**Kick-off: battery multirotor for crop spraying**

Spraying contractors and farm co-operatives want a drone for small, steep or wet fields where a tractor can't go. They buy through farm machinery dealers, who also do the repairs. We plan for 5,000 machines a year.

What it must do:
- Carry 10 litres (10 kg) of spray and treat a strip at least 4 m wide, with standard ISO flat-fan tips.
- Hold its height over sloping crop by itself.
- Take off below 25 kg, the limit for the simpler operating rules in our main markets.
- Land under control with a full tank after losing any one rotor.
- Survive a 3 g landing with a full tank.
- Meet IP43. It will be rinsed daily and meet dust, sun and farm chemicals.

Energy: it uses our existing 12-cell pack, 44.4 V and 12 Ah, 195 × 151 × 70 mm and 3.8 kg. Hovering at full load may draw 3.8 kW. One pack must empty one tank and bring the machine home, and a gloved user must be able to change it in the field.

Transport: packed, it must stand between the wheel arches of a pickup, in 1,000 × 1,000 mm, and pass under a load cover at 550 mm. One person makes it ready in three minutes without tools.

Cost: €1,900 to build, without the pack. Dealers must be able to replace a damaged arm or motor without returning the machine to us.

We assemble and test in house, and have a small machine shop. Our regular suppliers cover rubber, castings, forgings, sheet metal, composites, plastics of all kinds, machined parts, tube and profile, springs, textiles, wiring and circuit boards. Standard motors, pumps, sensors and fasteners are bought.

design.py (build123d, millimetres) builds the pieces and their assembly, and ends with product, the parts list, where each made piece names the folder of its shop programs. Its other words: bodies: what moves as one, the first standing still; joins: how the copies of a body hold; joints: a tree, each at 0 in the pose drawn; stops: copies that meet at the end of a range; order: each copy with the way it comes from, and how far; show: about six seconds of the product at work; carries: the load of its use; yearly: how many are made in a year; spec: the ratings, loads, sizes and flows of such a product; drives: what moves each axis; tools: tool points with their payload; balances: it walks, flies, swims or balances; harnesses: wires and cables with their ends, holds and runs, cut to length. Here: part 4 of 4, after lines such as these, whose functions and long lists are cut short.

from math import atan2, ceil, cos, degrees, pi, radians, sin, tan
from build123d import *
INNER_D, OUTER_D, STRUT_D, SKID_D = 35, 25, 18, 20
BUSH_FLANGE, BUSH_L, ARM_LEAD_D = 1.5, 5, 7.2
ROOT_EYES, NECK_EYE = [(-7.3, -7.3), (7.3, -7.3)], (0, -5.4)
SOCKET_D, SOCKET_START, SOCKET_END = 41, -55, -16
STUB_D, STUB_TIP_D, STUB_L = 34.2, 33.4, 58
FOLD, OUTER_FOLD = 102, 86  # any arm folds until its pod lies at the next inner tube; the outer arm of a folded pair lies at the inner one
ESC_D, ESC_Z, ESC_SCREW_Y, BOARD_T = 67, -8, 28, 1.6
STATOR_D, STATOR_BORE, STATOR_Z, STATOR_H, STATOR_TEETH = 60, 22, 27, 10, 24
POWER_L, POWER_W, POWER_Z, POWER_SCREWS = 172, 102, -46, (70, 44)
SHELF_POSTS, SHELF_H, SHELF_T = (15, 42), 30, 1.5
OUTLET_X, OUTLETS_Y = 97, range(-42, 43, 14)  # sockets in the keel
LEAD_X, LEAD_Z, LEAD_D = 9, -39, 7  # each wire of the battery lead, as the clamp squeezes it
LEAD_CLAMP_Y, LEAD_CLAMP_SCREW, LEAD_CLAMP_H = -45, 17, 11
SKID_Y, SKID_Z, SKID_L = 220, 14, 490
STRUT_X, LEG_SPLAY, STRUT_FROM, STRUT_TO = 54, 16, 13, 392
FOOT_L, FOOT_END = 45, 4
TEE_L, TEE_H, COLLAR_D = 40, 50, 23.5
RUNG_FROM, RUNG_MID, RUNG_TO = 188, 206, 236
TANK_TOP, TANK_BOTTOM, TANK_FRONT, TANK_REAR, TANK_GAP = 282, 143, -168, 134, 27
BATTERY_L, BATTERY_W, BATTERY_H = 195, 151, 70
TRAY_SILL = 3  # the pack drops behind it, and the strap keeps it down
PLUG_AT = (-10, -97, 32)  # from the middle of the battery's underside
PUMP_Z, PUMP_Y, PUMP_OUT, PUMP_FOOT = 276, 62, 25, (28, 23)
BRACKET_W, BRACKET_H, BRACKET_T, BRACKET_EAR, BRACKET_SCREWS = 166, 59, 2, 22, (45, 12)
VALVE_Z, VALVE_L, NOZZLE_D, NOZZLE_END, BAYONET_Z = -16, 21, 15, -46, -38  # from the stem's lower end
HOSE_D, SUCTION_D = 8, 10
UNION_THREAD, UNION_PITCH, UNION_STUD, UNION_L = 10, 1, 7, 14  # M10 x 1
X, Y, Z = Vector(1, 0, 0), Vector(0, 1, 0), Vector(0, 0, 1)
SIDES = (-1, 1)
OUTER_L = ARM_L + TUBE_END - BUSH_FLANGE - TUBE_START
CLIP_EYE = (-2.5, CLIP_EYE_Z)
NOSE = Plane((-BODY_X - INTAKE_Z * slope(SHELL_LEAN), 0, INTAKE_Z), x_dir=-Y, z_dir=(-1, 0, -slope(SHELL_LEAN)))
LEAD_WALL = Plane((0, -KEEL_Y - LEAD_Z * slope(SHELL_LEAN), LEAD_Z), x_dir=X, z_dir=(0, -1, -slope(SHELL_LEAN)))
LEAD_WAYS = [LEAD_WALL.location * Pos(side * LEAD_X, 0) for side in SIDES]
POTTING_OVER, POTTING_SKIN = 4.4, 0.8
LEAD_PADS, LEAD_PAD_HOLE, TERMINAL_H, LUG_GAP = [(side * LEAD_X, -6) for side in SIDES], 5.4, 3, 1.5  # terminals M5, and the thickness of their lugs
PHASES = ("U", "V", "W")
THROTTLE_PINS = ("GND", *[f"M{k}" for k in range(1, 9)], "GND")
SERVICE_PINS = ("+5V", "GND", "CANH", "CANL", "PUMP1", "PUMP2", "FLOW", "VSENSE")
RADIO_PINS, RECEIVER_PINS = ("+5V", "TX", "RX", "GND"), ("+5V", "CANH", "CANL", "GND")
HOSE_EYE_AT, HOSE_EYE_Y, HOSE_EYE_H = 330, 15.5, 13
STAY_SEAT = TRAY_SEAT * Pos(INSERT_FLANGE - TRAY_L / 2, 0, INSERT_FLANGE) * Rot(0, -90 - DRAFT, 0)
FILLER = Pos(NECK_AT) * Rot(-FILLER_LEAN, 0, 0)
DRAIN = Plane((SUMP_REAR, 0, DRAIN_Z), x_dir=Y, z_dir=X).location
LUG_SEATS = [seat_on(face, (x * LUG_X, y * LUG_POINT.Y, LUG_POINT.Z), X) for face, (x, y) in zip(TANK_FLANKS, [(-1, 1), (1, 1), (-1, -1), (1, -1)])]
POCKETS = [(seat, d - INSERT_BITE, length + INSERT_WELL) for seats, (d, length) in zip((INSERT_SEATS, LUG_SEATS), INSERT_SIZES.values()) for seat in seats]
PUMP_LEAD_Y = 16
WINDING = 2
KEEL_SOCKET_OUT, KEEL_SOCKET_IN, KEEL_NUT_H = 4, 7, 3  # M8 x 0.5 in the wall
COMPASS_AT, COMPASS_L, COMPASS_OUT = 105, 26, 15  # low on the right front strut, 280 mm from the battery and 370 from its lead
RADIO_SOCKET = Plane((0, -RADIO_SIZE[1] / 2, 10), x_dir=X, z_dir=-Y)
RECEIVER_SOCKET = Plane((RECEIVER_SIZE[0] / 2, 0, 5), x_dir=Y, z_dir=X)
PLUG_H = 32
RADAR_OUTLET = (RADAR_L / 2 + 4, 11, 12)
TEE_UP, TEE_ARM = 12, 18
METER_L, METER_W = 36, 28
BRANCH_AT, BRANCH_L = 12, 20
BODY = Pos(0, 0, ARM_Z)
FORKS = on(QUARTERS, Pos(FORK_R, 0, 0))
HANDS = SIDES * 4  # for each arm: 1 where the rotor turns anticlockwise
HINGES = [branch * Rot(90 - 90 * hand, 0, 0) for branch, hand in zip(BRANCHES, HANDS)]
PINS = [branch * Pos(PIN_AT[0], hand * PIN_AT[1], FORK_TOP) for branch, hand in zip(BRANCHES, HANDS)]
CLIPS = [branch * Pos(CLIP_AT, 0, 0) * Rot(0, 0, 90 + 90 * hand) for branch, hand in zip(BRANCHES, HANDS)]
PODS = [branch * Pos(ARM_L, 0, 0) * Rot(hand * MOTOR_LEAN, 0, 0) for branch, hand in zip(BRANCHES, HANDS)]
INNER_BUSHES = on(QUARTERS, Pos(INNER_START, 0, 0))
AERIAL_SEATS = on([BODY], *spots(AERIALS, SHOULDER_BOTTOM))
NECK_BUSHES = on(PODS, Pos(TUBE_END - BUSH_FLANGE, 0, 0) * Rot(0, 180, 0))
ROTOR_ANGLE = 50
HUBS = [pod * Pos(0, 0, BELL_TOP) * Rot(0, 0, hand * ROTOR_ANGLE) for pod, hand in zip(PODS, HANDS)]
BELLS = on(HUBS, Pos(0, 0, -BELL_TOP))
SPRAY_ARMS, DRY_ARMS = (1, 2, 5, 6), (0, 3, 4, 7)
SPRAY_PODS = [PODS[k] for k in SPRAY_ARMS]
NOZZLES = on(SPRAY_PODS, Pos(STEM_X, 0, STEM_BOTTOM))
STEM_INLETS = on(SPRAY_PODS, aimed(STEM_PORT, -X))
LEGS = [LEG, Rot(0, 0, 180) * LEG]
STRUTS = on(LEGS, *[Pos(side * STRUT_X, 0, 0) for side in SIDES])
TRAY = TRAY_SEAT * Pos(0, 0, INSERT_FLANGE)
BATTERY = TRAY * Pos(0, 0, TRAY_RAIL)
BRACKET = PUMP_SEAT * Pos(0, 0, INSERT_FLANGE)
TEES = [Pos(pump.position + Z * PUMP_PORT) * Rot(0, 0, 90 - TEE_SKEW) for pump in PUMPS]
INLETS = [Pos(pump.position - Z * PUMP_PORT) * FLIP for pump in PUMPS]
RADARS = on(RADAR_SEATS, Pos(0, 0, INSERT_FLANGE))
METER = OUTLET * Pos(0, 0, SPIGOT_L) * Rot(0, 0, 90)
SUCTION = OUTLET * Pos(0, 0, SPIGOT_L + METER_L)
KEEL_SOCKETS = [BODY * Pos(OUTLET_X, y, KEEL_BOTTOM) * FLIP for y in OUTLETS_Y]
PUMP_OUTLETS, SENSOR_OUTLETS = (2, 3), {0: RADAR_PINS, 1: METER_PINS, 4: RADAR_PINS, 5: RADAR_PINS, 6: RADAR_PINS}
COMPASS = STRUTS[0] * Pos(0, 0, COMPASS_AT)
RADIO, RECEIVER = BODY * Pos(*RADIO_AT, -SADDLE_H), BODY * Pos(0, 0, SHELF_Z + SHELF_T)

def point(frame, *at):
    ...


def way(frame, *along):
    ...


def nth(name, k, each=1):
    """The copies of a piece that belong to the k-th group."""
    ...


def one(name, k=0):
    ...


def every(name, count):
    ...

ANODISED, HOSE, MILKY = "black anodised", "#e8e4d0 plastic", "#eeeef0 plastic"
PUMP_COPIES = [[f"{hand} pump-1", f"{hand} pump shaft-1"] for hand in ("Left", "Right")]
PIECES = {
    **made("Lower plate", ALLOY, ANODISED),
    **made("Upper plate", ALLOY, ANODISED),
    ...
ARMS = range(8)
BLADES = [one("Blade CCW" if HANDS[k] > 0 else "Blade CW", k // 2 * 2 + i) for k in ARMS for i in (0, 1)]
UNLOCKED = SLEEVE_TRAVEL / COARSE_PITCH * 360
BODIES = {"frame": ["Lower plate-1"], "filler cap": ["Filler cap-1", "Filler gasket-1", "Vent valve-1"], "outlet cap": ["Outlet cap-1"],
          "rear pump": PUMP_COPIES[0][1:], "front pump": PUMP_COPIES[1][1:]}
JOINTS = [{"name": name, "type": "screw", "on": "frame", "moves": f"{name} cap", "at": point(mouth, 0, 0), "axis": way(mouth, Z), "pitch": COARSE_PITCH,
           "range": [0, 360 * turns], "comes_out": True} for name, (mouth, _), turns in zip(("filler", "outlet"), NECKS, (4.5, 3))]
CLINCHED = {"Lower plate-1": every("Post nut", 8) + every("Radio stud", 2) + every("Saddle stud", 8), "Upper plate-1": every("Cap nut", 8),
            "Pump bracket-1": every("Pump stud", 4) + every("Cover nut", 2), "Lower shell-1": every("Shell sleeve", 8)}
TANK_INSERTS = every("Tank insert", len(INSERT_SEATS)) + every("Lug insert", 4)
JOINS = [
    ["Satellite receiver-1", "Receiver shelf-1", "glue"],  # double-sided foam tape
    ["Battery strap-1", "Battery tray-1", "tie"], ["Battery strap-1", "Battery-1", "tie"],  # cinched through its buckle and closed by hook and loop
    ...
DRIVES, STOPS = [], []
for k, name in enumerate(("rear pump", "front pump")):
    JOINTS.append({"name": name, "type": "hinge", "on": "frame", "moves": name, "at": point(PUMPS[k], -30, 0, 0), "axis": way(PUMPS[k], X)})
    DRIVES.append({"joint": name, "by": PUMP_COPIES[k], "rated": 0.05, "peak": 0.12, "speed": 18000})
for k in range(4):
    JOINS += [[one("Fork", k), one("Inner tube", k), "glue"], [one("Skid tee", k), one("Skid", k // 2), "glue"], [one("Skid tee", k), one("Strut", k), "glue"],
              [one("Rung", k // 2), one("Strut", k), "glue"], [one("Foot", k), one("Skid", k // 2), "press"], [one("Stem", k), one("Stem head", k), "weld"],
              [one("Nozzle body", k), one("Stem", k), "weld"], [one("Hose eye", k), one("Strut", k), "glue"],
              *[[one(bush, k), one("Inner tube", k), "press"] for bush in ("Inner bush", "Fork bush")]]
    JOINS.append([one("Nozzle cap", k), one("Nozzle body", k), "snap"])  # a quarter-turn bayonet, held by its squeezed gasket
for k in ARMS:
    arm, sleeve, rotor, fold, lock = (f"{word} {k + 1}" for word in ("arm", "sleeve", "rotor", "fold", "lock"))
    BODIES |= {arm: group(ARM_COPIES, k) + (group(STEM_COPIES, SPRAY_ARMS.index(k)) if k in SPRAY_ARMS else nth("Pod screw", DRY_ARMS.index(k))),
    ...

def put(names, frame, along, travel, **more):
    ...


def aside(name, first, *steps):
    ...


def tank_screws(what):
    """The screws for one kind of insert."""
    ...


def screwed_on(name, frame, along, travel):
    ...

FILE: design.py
def inner_arm_steps(k):
    fork, name = FORKS[k], f"inner arm {k + 1}"
    return [aside(name, one("Inner tube", k), put(one("Arm grommet", k), fork, -X, 70), put(one("Inner bush", k), fork, -X, 8),
                  put(one("Fork bush", k), fork, X, 8), put(one("Fork", k), fork, X, 50),
                  put(nth("Fork screw", k, 2) + nth("Accessory screw", k, 3), fork, Z, 10)),
            put(one("Arm saddle", 2 * k), fork, Z, 50), put("@" + name, fork, Z, 60), put(one("Arm saddle", 2 * k + 1), fork, Z, 40), put(nth("Saddle nut", k, 2), fork, Z, 20)]


def outer_arm_steps(k):
    pod, clip, hinge, name, driver = PODS[k], CLIPS[k], HINGES[k], f"outer arm {k + 1}", f"driver {k + 1}"
    return [aside(name, one("Outer tube", k), put(one("Hinge end", k), pod, -X, 55), put(nth("Tube pin", k, 2), hinge, Y, 10),
                  *[put(washer, hinge, Z * side, 5) for washer, side in zip(nth("Friction washer", k, 2), SIDES)]),
            put("@" + name, pod, X, 70), put(one("Hinge pin", k), PINS[k], Z, 45), put(one("Pin washer", k), PINS[k], -Z, 8), put(one("Pin nut", k), PINS[k], -Z, 8),
            screwed_on(one("Lock sleeve", k), hinge, X, OUTER_L), put(one("Arm clip", k), pod, X, OUTER_L), put(one("Clip screw", k), clip, Y, 20), put(one("Clip nut", k), clip, -Y, 15),
            put(one("Neck bush", k), pod, X, 8), put(one("Motor base", k), pod, X, 50),
            *([put(one("Pod screw", DRY_ARMS.index(k)), pod, -Z, 10)] if k in DRY_ARMS else []),
            put(nth("Neck screw", k, 2), pod, Y, 20), put(nth("Neck nut", k, 2), pod, -Y, 15), put(one("Lamp lens", k), pod, X, 12),
            aside(driver, one("Speed controller", k), put(one("Sink pad", k), pod, Z, 15), put(one("Heat sink", k), pod, Z, 15), {"put": [one("Potting", k)], "in_place": "poured"}),
            put("@" + driver, pod, Z, 30), put(nth("Board screw", k, 2), pod, Z, 32)]


def motor_steps(k):
    """Each bearing is pressed on by its inner ring, with the shaft's head on the anvil; the outer rings slide into their bonded seats, so no ball takes the force."""
    pod, motor, carrier = PODS[k], f"motor {k + 1}", f"carrier {k + 1}"
    lower, upper = ([one("Bearing outer ring", 2 * k + i), one("Bearing inner ring", 2 * k + i)] for i in (0, 1))
    return [aside(motor, one("Bell", k), put(one("Motor shaft", k), pod, Z, 36), put(upper, pod, -Z, 30), put(one("Magnet ring", k), pod, -Z, 30),
                  aside(carrier, one("Stator carrier", k), put(one("Stator", k), pod, Z, 20)),
                  put("@" + carrier, pod, -Z, 30), put(lower, pod, -Z, 12), put(one("Shaft shim", k), pod, -Z, 8), put(one("Shaft clip", k), BELLS[k], -X, 12)),
            put("@" + motor, pod, Z, 20), put(nth("Motor screw", k, 4), pod, -Z, 45)]


def propeller_steps(k):
    hub, name, washers = HUBS[k], f"propeller {k + 1}", nth("Blade washer", k, 4)
    return [aside(name, one("Hub", k), put(washers[::2], hub, Z, 10), put(BLADES[2 * k:2 * k + 2], hub, Z, 20), put(washers[1::2], hub, Z, 10),
                  put(nth("Wave washer", k, 2), hub, Z, 10), put(one("Hub plate", k), hub, Z, 10), put(nth("Pivot screw", k, 2), hub, Z, 12)),
            put("@" + name, hub, Z, 15), put(nth("Hub screw", k, 2), hub, Z, 20)]


def leg_steps(k):
    leg, name = LEGS[k], f"leg {k + 1}"
    ends = lambda piece, travel: [put(copy, leg, X * side, travel) for copy, side in zip(nth(piece, k, 2), SIDES)]
    return [aside(name, one("Skid", k), *ends("Skid tee", SKID_L / 2), *ends("Foot", FOOT_L), put(nth("Strut", k, 2), leg, Z, TEE_H),
                  *([put("Compass-1", leg, Z, STRUT_TO - COMPASS_AT + 5)] if k == 0 else []),
                  put(one("Rung", k), leg, Z, STRUT_TO - RUNG_FROM + 5), put(nth("Hose eye", k, 2), leg, Z, 75), put(nth("Collar screw", k, 4), leg, Y, 10)),
            put("@" + name, leg, -Z, 200), put(nth("Strut bolt", k, 2), leg, Y, 35), put(nth("Strut nut", k, 2), leg, -Y, 10)]


def stem_steps(k):
    pod, name, cap = SPRAY_PODS[k], f"sprinkler {k + 1}", f"nozzle {k + 1}"
    return [aside(name, one("Stem head", k), put(one("Stem", k), pod, -Z, 20), put(one("Nozzle body", k), pod, -Z, 16), put(one("Check valve", k), pod, -X, 12),
                  aside(cap, one("Nozzle cap", k), put(one("Spray tip", k), pod, Z, 30), put(one("Tip gasket", k), pod, Z, 20)),
                  put("@" + cap, pod, -Z, 18, turn={"at": point(NOZZLES[k], 0, 0), "axis": way(pod, Z), "angle": 90})),
            put("@" + name, pod, -Z, 20), put(nth("Stem screw", k, 3), pod, -Z, 14), put(one("Stem fitting", k), pod, -X, 12)]


def each(steps, count):
    return [step for k in range(count) for step in steps(k)]


ORDER = [
    {"put": ["Lower plate-1"]}, put(CLINCHED["Lower plate-1"], BODY, -Z, 40), put("Radio-1", BODY, Z, 20), put(every("Radio nut", 2), BODY, Z, 20),
    *each(inner_arm_steps, 4),
    aside("top plate", "Upper plate-1", put(every("Cap nut", 8), BODY, -Z, 5)),
    put("@top plate", BODY, Z, 20), put(every("Frame bolt", 8), BODY, Z, 55), put(every("Frame nut", 8), BODY, -Z, 10),
    aside("keel", "Lower shell-1", put(every("Shell sleeve", 8) + every("Pump socket", 2) + every("Sensor socket", 5) + every("Aerial", 2), BODY, -Z, 20),
          put(every("Socket nut", 7) + every("Aerial nut", 2), BODY, Z, 60),
          put(every("Keel mesh", 2), BODY, Z, 60), put("Intake mesh-1", NOSE.location, Z, 20),
          put(every("Lead grommet", 2), LEAD_WALL.location, Z, 8), aside("distributor", "Power board-1", put(every("Terminal stud", 2), BODY, Z, 12)),
          put("@distributor", BODY, Z, 60), put(every("Power board screw", 4) + every("Terminal nut", 2) + ["Lead clamp-1"], BODY, Z, 60),
          put(every("Lead clamp screw", 2), BODY, Z, 60), put(every("End gasket", 2) + every("Side gasket", 2), BODY, Z, 5)),
    put("@keel", BODY, -Z, 40), put(every("Leg mount", 2), BODY, -Z, 40), put(every("Leg bolt", 8), BODY, Z, 60),
    *each(outer_arm_steps, 8),
    *each(motor_steps, 8),
    *leg_steps(0),
    aside("spray tank", "Tank-1", *[put(name, seat, Z, 14) for name, (seat, *_) in zip(TANK_INSERTS, POCKETS)],
          put("Strainer-1", DRAIN, Z, 45), put("Outlet spigot-1", DRAIN, Z, 10), screwed_on("Outlet cap-1", DRAIN, Z, 40),
          put("Meter O-ring-1", DRAIN, Z, 5), put("Flow meter-1", DRAIN, Z, 15), put("Suction branch-1", DRAIN, Z, 15),
          *[put(one("Radar", k), seat, Z, 15) for k, seat in enumerate(RADARS)], *tank_screws("radars"),
          aside("pump seat", "Pump bracket-1", put(every("Pump stud", 4), BRACKET, -Z, 15), *[put(one("Cover nut", k), BRACKET, X * -side, 5) for k, side in enumerate(SIDES)]),
          put("@pump seat", BRACKET, Z, 20), *tank_screws("pumps"), *[put(pump, BRACKET, Z, 40) for pump in PUMP_COPIES],
          put(every("Pump nut", 4), BRACKET, Z, 50), put(every("Inlet fitting", 2), BODY, -Z, 12), put(every("Hose tee", 2), BODY, Z, 12),
          put("Battery tray-1", TRAY, Z, 40), *tank_screws("tray"), put("Tray stay-1", STAY_SEAT, Z, 10), *tank_screws("stay"), put("Stay screw-1", STAY_SEAT, Z, 10)),
    put("@spray tank", BODY, -Y, 400),
    *leg_steps(1), *[put(one(name, k), seat, Z, 14) for k, seat in enumerate(LUG_SEATS) for name in ("Lug washer", "Lug screw")],
    put("Pump cover-1", BRACKET, Z, 70), *[put(one("Cover screw", k), BRACKET, X * side, 10) for k, side in enumerate(SIDES)],
    aside("filler", "Filler cap-1", put(["Filler gasket-1", "Vent valve-1"], FILLER, -Z, 26)), screwed_on("@filler", FILLER, Z, 22),
    *each(stem_steps, 4),
    put(every("Damper", 4) + every("Standoff", 4), BODY, Z, 55), put("Inertia plate-1", BODY, Z, 45), put(every("Controller washer", 4), BODY, Z, 45),
    put("Flight controller-1", BODY, Z, 45), put(every("Controller screw", 4), BODY, Z, 45),
    put("Receiver shelf-1", BODY, Z, 30), put(every("Shelf screw", 4), BODY, Z, 30), put("Satellite receiver-1", BODY, Z, 30),
    put("Cap-1", BODY, Z, 40), put(every("Cap screw", 8), BODY, Z, 20),
    aside("intake", "Filter cover-1", put("Air filter-1", NOSE.location, -Z, 20)), put("@intake", NOSE.location, Z, 20), put(every("Filter screw", 2), NOSE.location, Z, 25),
    *each(propeller_steps, 8),
    {"put": ["Battery-1"], "path": [[round(far * v, 3) for v in way(TRAY, along)] for along, far in ((Z, TRAY_SILL + 0.5), (-X, BATTERY_L + 20))]},
    {"put": ["Battery strap-1"], "in_place": "tied"}, put("Battery plug-1", TRAY, Z, 12),
]


# Supply rails
#   +BATT     battery, 44.4 V, 86 A hovering and 145 A peak: XT100 plug and two clamped AWG6 wires, bolted to the power board; pulling the plug cuts every drive
#   +12V_P1, +12V_P2   a 5 A converter for each pump (1.7 A, 4.1 A peak), each behind its own 2 A fuse
#   +12V_AUX  converter behind its own 0.5 A fuse, 0.6 A used: radars, flow meter, compass and the pumps' gate driver
#   +5V       converter behind its own 0.5 A fuse, 1 A used: flight controller, radio and satellite receiver
# Drives and sensors
#   8 motors      a speed controller under each, limited to 18 A, by three AWG16 silicone leads (21 A) with an MR30 plug pair; each has its own 20 A fuse, XT60 plug
#                 and AWG14 silicone pair (23 A in the tube; 11 A hovering, 17 A peak), and a throttle pair that also brings back speed, current and temperature
#   2 pumps       a transistor each on the power board, by AWG20 leads and an M8 plug under the keel
#   3 radars, compass   CAN, by four-core cables and M8 plugs to the power board and on to the flight controller
#   flow meter    pulse input of the flight controller, by the same way
#   radio         serial port of the flight controller, and a coax to each aerial;  satellite receiver: its CAN bus

SIGNAL_COLOURS = {"+5V": "red", "+12V_AUX": "red", "GND": "black", "CANH": "yellow", "CANL": "green"}
CABLE_D = 3.6
CABLE_TIES = (290, 176)  # stations on the struts
ARM_SOCKETS, THROTTLE_SOCKETS, KEEL_HEADERS = range(21, 29), range(31, 39), range(41, 48)  # connectors of the power board
CUT = {"arm power": 54, "arm signal": 72, "arm": 712, "motor base": 24, "phases": 68, "motor": 72, "terminal": 28, "plus": 140, "minus": 158, "throttles": 52, "services": 52,
       "radio": 40, "receiver": 35, "coax": 168, "coax tails": (146, 46), "keel": 34, "pump keel": 45, "pump": 102, "strut": 117, "suction": 210,
       "between struts": 109, "strut to arm": 376, "arm hose": 271}  # free lengths


def socket(board, ref, **more):
    return {"board": board, "ref": f"J{ref}", **more}


def end(copy, by, frame, at, out, **more):
    return {"on": copy, "by": by, "at": point(frame, *at), "out": way(frame, out), **more}


def hold(frame, at, along, **by):
    return {**by, "at": point(frame, *at), "along": way(frame, along)}


def arm_lead(k):
    """A speed controller's own lead, soldered on before it is potted. It is drawn in over the open hinge, and comes out again the same way."""
    middle = (BUSH_L - BUSH_FLANGE) / 2
    ends = {"power": socket("Power board-1", ARM_SOCKETS[k], keyed="by its number"), "signal": socket("Power board-1", THROTTLE_SOCKETS[k], keyed="by its number"),
            "esc": socket(one("Speed controller", k), 1, out=way(PODS[k], Z), after=one("Speed controller", k))}
    holds = {"root": hold(INNER_BUSHES[k // 2], (middle, *ROOT_EYES[k % 2]), X, by=one("Inner bush", k // 2)), "neck": hold(NECK_BUSHES[k], (middle, *NECK_EYE), -X, by=one("Neck bush", k))}
    lead = [point(FORKS[k // 2], -150, HANDS[k] * 8, 6), point(FORKS[k // 2], SOCKET_END - 10, HANDS[k] * 6), point(HINGES[k], 10, 0), point(HINGES[k], STUB_L, 0)]
    runs = [["power", CUT["arm power"], "root"], ["signal", CUT["arm signal"], "root"], {"via": ["root", CUT["arm"], *lead, "neck"], "cover": "braid"}, ["neck", CUT["motor base"], "esc"]]
    wires = [[f"ARM{k + 1}>+BATT", "power.2", "esc.4", "AWG14 silicone red", 11], ["GND", "power.1", "esc.3", "AWG14 silicone black", 11],
             [f"M{k + 1}>PWM", "signal.1", "esc.1", "AWG26 silicone white", 0.01], ["GND>RETURN", "signal.2", "esc.2", "AWG26 silicone brown", 0.01]]
    return {"name": f"Arm {k + 1}", "after": one("Board screw", 2 * k + 1), "ends": ends, "holds": holds, "runs": runs, "wires": wires}


MOTOR_PLUG = (0, -13.2, ESC_Z + BOARD_T + POTTING_OVER + 6)  # the pair lies on its edge on the potting


def phase_wires(name, after, start, plug, *lead):
    return {"name": name, "after": after, "ends": {"start": start, "plug": plug}, "runs": [["start", CUT[name.split()[0].lower()], *lead, "plug"]],
            "wires": [[phase, f"start.{n}", f"plug.{n}", f"AWG16 silicone {colour}", 12] for n, (phase, colour) in enumerate(zip(PHASES, ("red", "yellow", "black")), 1)]}


def motor_leads(k):
    pod, esc, names = PODS[k], one("Speed controller", k), (f"Phases {k + 1}", f"Motor {k + 1}")
    plugs = [end(one("Potting", k), "MR30", pod, MOTOR_PLUG, X * -side, row=way(pod, Z), mates=f"{other}.plug") for side, other in zip(SIDES, names[::-1])]
    stator = end(one("Stator", k), "lead", pod, (0, 22.8, STATOR_Z - WINDING), -Z, row=way(pod, X), pitch=6)
    return [phase_wires(names[0], one("Board screw", 2 * k + 1), socket(esc, 2, out=way(pod, Z), after=esc), plugs[0], point(pod, 10, 12, 12), point(pod, 25, -2, 8)),
            phase_wires(names[1], one("Board screw", 2 * k + 1), stator, plugs[1], point(pod, -18, 12, 14), point(pod, -26, -3, 11))]


def aerial_lead(k):
    """Up through the lower plate's rear window to the radio; the left one crosses behind the shelf's posts."""
    side, (x, y) = SIDES[k], SHELF_POSTS
    rising, onward = [(80, side * 42, -28), (62, side * 14, -14), (30, side * 22, -16), (20, side * 36, -16)], ([(32, -24, 7), (32, 24, 7), (18, 58, 5)], [(21, 56, 4)])[k]
    ends = {"aerial": end(one("Aerial", k), "lead", AERIAL_SEATS[k] * Rot(0, 0, side * 70), (-3, 0, KEEL_SOCKET_IN + 1.5), -X),
            "radio": end("Radio-1", "U.FL", RADIO * RADIO_SOCKET.location, (17 + 4 * side, 0, 0), Z, exit=[0, 0, 1], keyed="either socket serves")}
    return {"name": f"Aerial {k + 1}", "after": "Standoff-4", "ends": ends, "holds": {"post": hold(BODY, (x + 4.1, side * y, -5), Z, tie=one("Standoff", (3, 0)[k]))},
            "runs": [["aerial", CUT["coax"], *[point(BODY, *at) for at in rising], "post", CUT["coax tails"][k], *[point(BODY, *at) for at in onward], "radio"]],
            "cables": [{"kind": "coax", "d": 1.37, "from": "aerial", "to": "radio"}]}


def jumper(name, after, first, second, pins, amps=0.01):
    wires = [[net, f"a.{n}", f"b.{n}", f"AWG28 silicone {SIGNAL_COLOURS.get(net, 'white')}", amps if net in ("+5V", "GND") else 0.01] for n, net in enumerate(pins, 1)]
    return {"name": name, "after": after, "ends": {"a": first, "b": second}, "runs": [["a", CUT[name.lower()], "b"]], "wires": wires}


def keel_socket(outlet):
    return one("Pump socket", PUMP_OUTLETS.index(outlet)) if outlet in PUMP_OUTLETS else one("Sensor socket", list(SENSOR_OUTLETS).index(outlet))


def keel_plug(outlet, ways, exit):
    return end(keel_socket(outlet), f"M8 {ways}", KEEL_SOCKETS[outlet], (0, 0, KEEL_SOCKET_OUT), Z, exit=exit, keyed="by its number")


def pump_wires(k):
    return [[f"+12V_P{k + 1}", "a.1", "b.1", "AWG20 silicone red", 1.7], [f"DRAIN{k + 1}", "a.2", "b.2", "AWG20 silicone black", 1.7]]


def socket_leads(outlet):
    """From a socket in the keel to the power board; they are plugged while the lower shell lies open on the bench."""
    if outlet in PUMP_OUTLETS:
        length, wires = CUT["pump keel"], pump_wires(PUMP_OUTLETS.index(outlet))
    else:
        length, wires = CUT["keel"], [[net, f"a.{n}", f"b.{n}", f"AWG26 silicone {SIGNAL_COLOURS.get(net, 'white')}", 0.2] for n, net in enumerate(SENSOR_OUTLETS[outlet], 1) if net]
    ends = {"a": socket("Power board-1", KEEL_HEADERS[outlet], keyed="by reach"), "b": end(keel_socket(outlet), "lead", KEEL_SOCKETS[outlet], (0, 0, -KEEL_SOCKET_IN), -Z)}
    return {"name": f"Keel {outlet + 1}", "after": "Power board screw-4", "ends": ends, "runs": [["a", length, "b"]], "wires": wires}


def pump_cable(k):
    lead = end(PUMP_COPIES[k][0], "lead", BRACKET, (SIDES[k] * PUMP_LEAD_Y, 18, BRACKET_T + PUMP_OUT), Y)
    return {"name": f"Pump {k + 1}", "after": "@leg 2", "ends": {"a": keel_plug(PUMP_OUTLETS[k], 3, [1, 0, 0]), "b": lead},
            "runs": [{"via": ["a", CUT["pump"], "b"], "cover": "sleeve"}], "wires": pump_wires(k)}


def sensor_cables(name, strut, *sensors):
    """Down a strut. Each sensor: its end, its socket, and the lengths and leading points above and below the strut."""
    beside = SIDES[strut % 2] * (STRUT_D / 2 + 0.2 + CABLE_D / 2 * len(sensors))
    holds = {tie: hold(STRUTS[strut], (beside, 0, at), -Z, tie=one("Strut", strut)) for tie, at in zip(("upper", "lower"), CABLE_TIES)}
    ends, runs, cables = {}, [["upper", CUT["strut"], point(STRUTS[strut], 1.4 * beside, 2, RUNG_MID), "lower"]], []
    for n, (lead, outlet, above, below) in enumerate(sensors, 1):
        ends |= {f"plug{n}": keel_plug(outlet, 4, [-1, 0, 0]), f"sensor{n}": lead}
        runs += [[f"plug{n}", *above, "upper"], ["lower", *below, f"sensor{n}"]]
        cores = [[net, str(pin), str(pin), SIGNAL_COLOURS.get(net, "white"), 0.2] for pin, net in enumerate(SENSOR_OUTLETS[outlet], 1) if net]
        cables.append({"kind": f"{len(cores)}x0.14 twisted cable", "d": CABLE_D, "from": f"plug{n}", "to": f"sensor{n}", "cores": cores})
    return {"name": name, "after": "@leg 2", "ends": ends, "holds": holds, "runs": runs, "cables": cables}


def radar_lead(k):
    return end(one("Radar", k), "lead", RADARS[k], RADAR_OUTLET, X)


def hose(name, kind, d, first, second, run, **holds):
    return {"name": name, "after": "Stem fitting-4", "ends": {"in": first, "out": second}, "holds": holds, "runs": [["in", *run, "out"]],
            "cables": [{"kind": kind, "d": d, "from": "in", "to": "out", "finish": HOSE}]}


def suction_hose(k):
    out = X * SIDES[k]
    return hose(f"Suction {k + 1}", "white PU hose 10x7", SUCTION_D, end("Suction branch-1", "fitting", SUCTION, Z * BRANCH_AT + out * BRANCH_L, out),
                end(one("Inlet fitting", k), "fitting", INLETS[k], (0, 0, UNION_L), Z), [CUT["suction"], [162, SIDES[k] * 95, 135]])


def spray_hose(k, pump, tee_side, length, *lead, struts=()):
    """From a pump's tee to a sprinkler; the two front hoses are clipped to the struts on their way."""
    arm, holds, run = SPRAY_ARMS[k], {}, [length, *lead]
    for n, (strut, onward) in enumerate(zip(struts, (CUT["between struts"], CUT["strut to arm"])), 1):
        holds[f"strut{n}"] = {**hold(STRUTS[strut], (0, HOSE_EYE_Y, HOSE_EYE_AT), X, by=one("Hose eye", strut)), "along": [-1, 0, 0]}
        run += [f"strut{n}", onward]
    holds["clip"] = {**hold(CLIPS[arm], (0, *CLIP_EYE), X, by=one("Arm clip", arm)), "along": way(PODS[arm], X)}
    return hose(f"Spray {k + 1}", "white PU hose 8x5", HOSE_D, end(one("Hose tee", pump), "fitting", TEES[pump], (tee_side * TEE_ARM, 0, TEE_UP), X * tee_side),
                end(one("Stem fitting", k), "fitting", STEM_INLETS[k], (0, 0, UNION_L), Z), [*run, "clip", CUT["arm hose"]], **holds)


BATTERY_POLES = list(enumerate(("plus", "minus")))
BATTERY_LEAD = {
    "name": "Battery lead", "after": "Battery plug-1",
    "ends": {"plug": end("Battery-1", "XT90", BATTERY * Pos(PLUG_AT), (0, 0, PLUG_H), Z, drawn="Battery plug-1", row=way(BATTERY, X), amps=100, mm2=14),
             **{pole: end(one("Terminal stud", k), "ring M5", BODY, (*LEAD_PADS[k], POWER_Z + BOARD_T + TERMINAL_H), -Y, row=[0, 0, 1], after="@distributor") for k, pole in BATTERY_POLES}},
    "holds": {f"{pole} clamp": hold(BODY, (LEAD_PADS[k][0], LEAD_CLAMP_Y, LEAD_Z), -Y, by="Lead clamp-1", after="Lead clamp-1") for k, pole in BATTERY_POLES},
    "runs": [[pole, CUT["terminal"], f"{pole} clamp", CUT[pole], point(BODY * LEAD_WAYS[k], 0, 0, 4), "plug"] for k, pole in BATTERY_POLES],
    "wires": [["+BATT", "plus.1", "plug.1", "AWG6 silicone red", 86], ["GND", "minus.1", "plug.2", "AWG6 silicone black", 86]],
}
CONTROLLER = "Flight controller-1"
HARNESSES = [
    *map(arm_lead, ARMS), *each(motor_leads, 8), BATTERY_LEAD, aerial_lead(0), aerial_lead(1), *map(socket_leads, range(len(OUTLETS_Y))),
    jumper("Services", "Controller screw-4", socket("Power board-1", 11), socket(CONTROLLER, 1), SERVICE_PINS, 0.8),
    jumper("Throttles", "Controller screw-4", socket("Power board-1", 10), socket(CONTROLLER, 2), THROTTLE_PINS),
    jumper("Radio", "Controller screw-4", socket(CONTROLLER, 3, keyed="by reach"), end("Radio-1", "JST GH 4", RADIO * RADIO_SOCKET.location, (0, 0, 0), Z, row=[-1, 0, 0]), RADIO_PINS, 0.4),
    jumper("Receiver", "Satellite receiver-1", socket(CONTROLLER, 4, keyed="by reach"),
           end("Satellite receiver-1", "JST GH 4", RECEIVER * RECEIVER_SOCKET.location, (0, 0, 0), Z, row=[0, 1, 0]), RECEIVER_PINS, 0.1),
    pump_cable(0), pump_cable(1),
    sensor_cables("Front sensors", 0, (radar_lead(0), 5, [245, [50, 70, 345], [-20, 100, 345], [-62, 112, 335]], [180, [-115, 125, 140]]),
                  (end("Compass-1", "lead", COMPASS, (-COMPASS_OUT, 0, COMPASS_L), Z), 4, [260, [44, 66, 345], [-20, 94, 345], [-66, 108, 335]], [47])),
    sensor_cables("Belly radar", 1, (radar_lead(2), 6, [135], [168, [50, 125, 128]])),
    sensor_cables("Tail sensors", 2, (radar_lead(1), 0, [135], [172, [95, -125, 135]]),
                  (end("Flow meter-1", "lead", METER, (0, METER_W - 12, METER_L / 2), Y), 1, [150], [220, [92, -110, 105]])),
    suction_hose(0), suction_hose(1),
    spray_hose(0, 0, 1, 476, [215, 70, 328]), spray_hose(1, 1, 1, 176, [150, 135, 330], struts=(1, 0)),
    spray_hose(2, 1, -1, 237, [128, -60, 328], struts=(2, 3)), spray_hose(3, 0, -1, 357),
]


def together(word, value, arms=ARMS, letter=""):
    return {f"{word} {k + 1}{letter}": value for k in arms}


STOWED = 170  # the folded blades lie back along their arm
SPINNING = {**together("rotor", 2160), "rear pump": 2160, "front pump": 2160}
STOWED_BLADES = {**{f"rotor {k + 1}": 2160 + (HANDS[k] * STOWED - 90 - ROTOR_ANGLE) % 360 for k in ARMS}, **together("blade", 90, letter="a"), **together("blade", -90, letter="b")}

product = {
    "name": "Eight-rotor crop spraying drone",
    "yearly": 5000,
    "pieces": PIECES,
    "bodies": BODIES,
    "joins": JOINS,
    "joints": JOINTS,
    "stops": STOPS,
    "drives": DRIVES,
    "tools": [{"on": "Tank-1", "at": [0, 0, (TANK_TOP + TANK_BOTTOM) / 2], "payload_kg": 10}],
    "balances": True,  # it flies
    "carries": [{"on": ["Tank-1"], "newtons": 100}],
    "harnesses": HARNESSES,
    "order": ORDER,
    "show": [
        {"move": SPINNING, "seconds": 3.5, "steady": True},
        {"move": {**STOWED_BLADES, **together("lock", UNLOCKED)}, "seconds": 1},
        {"move": together("fold", FOLD, ARMS[1::2]), "seconds": 1},
        {"move": together("fold", OUTER_FOLD, ARMS[::2]), "seconds": 1},
    ],
    "spec": {
        "grams": 13800,  # with the battery, and the tank empty
        "size": [None, None, 482], "volts": 44.4, "watts": 3800, "ip": 43,
        "loads": [{"on": "Stator carrier-1", "newtons": 50, "way": [0, 0, 1]}, {"on": "Tank-1", "newtons": 470, "way": [0, 0, -1]}],  # a rotor's full thrust; the full tank and all that it carries in a landing at 3 g
        "flows": [{"of": "water", "bar": 3, "in": point(STEM_INLETS[0], 0, 0, UNION_L - 2), "out": point(NOZZLES[0], 0, 0, NOZZLE_END - 5)}],
    },
}
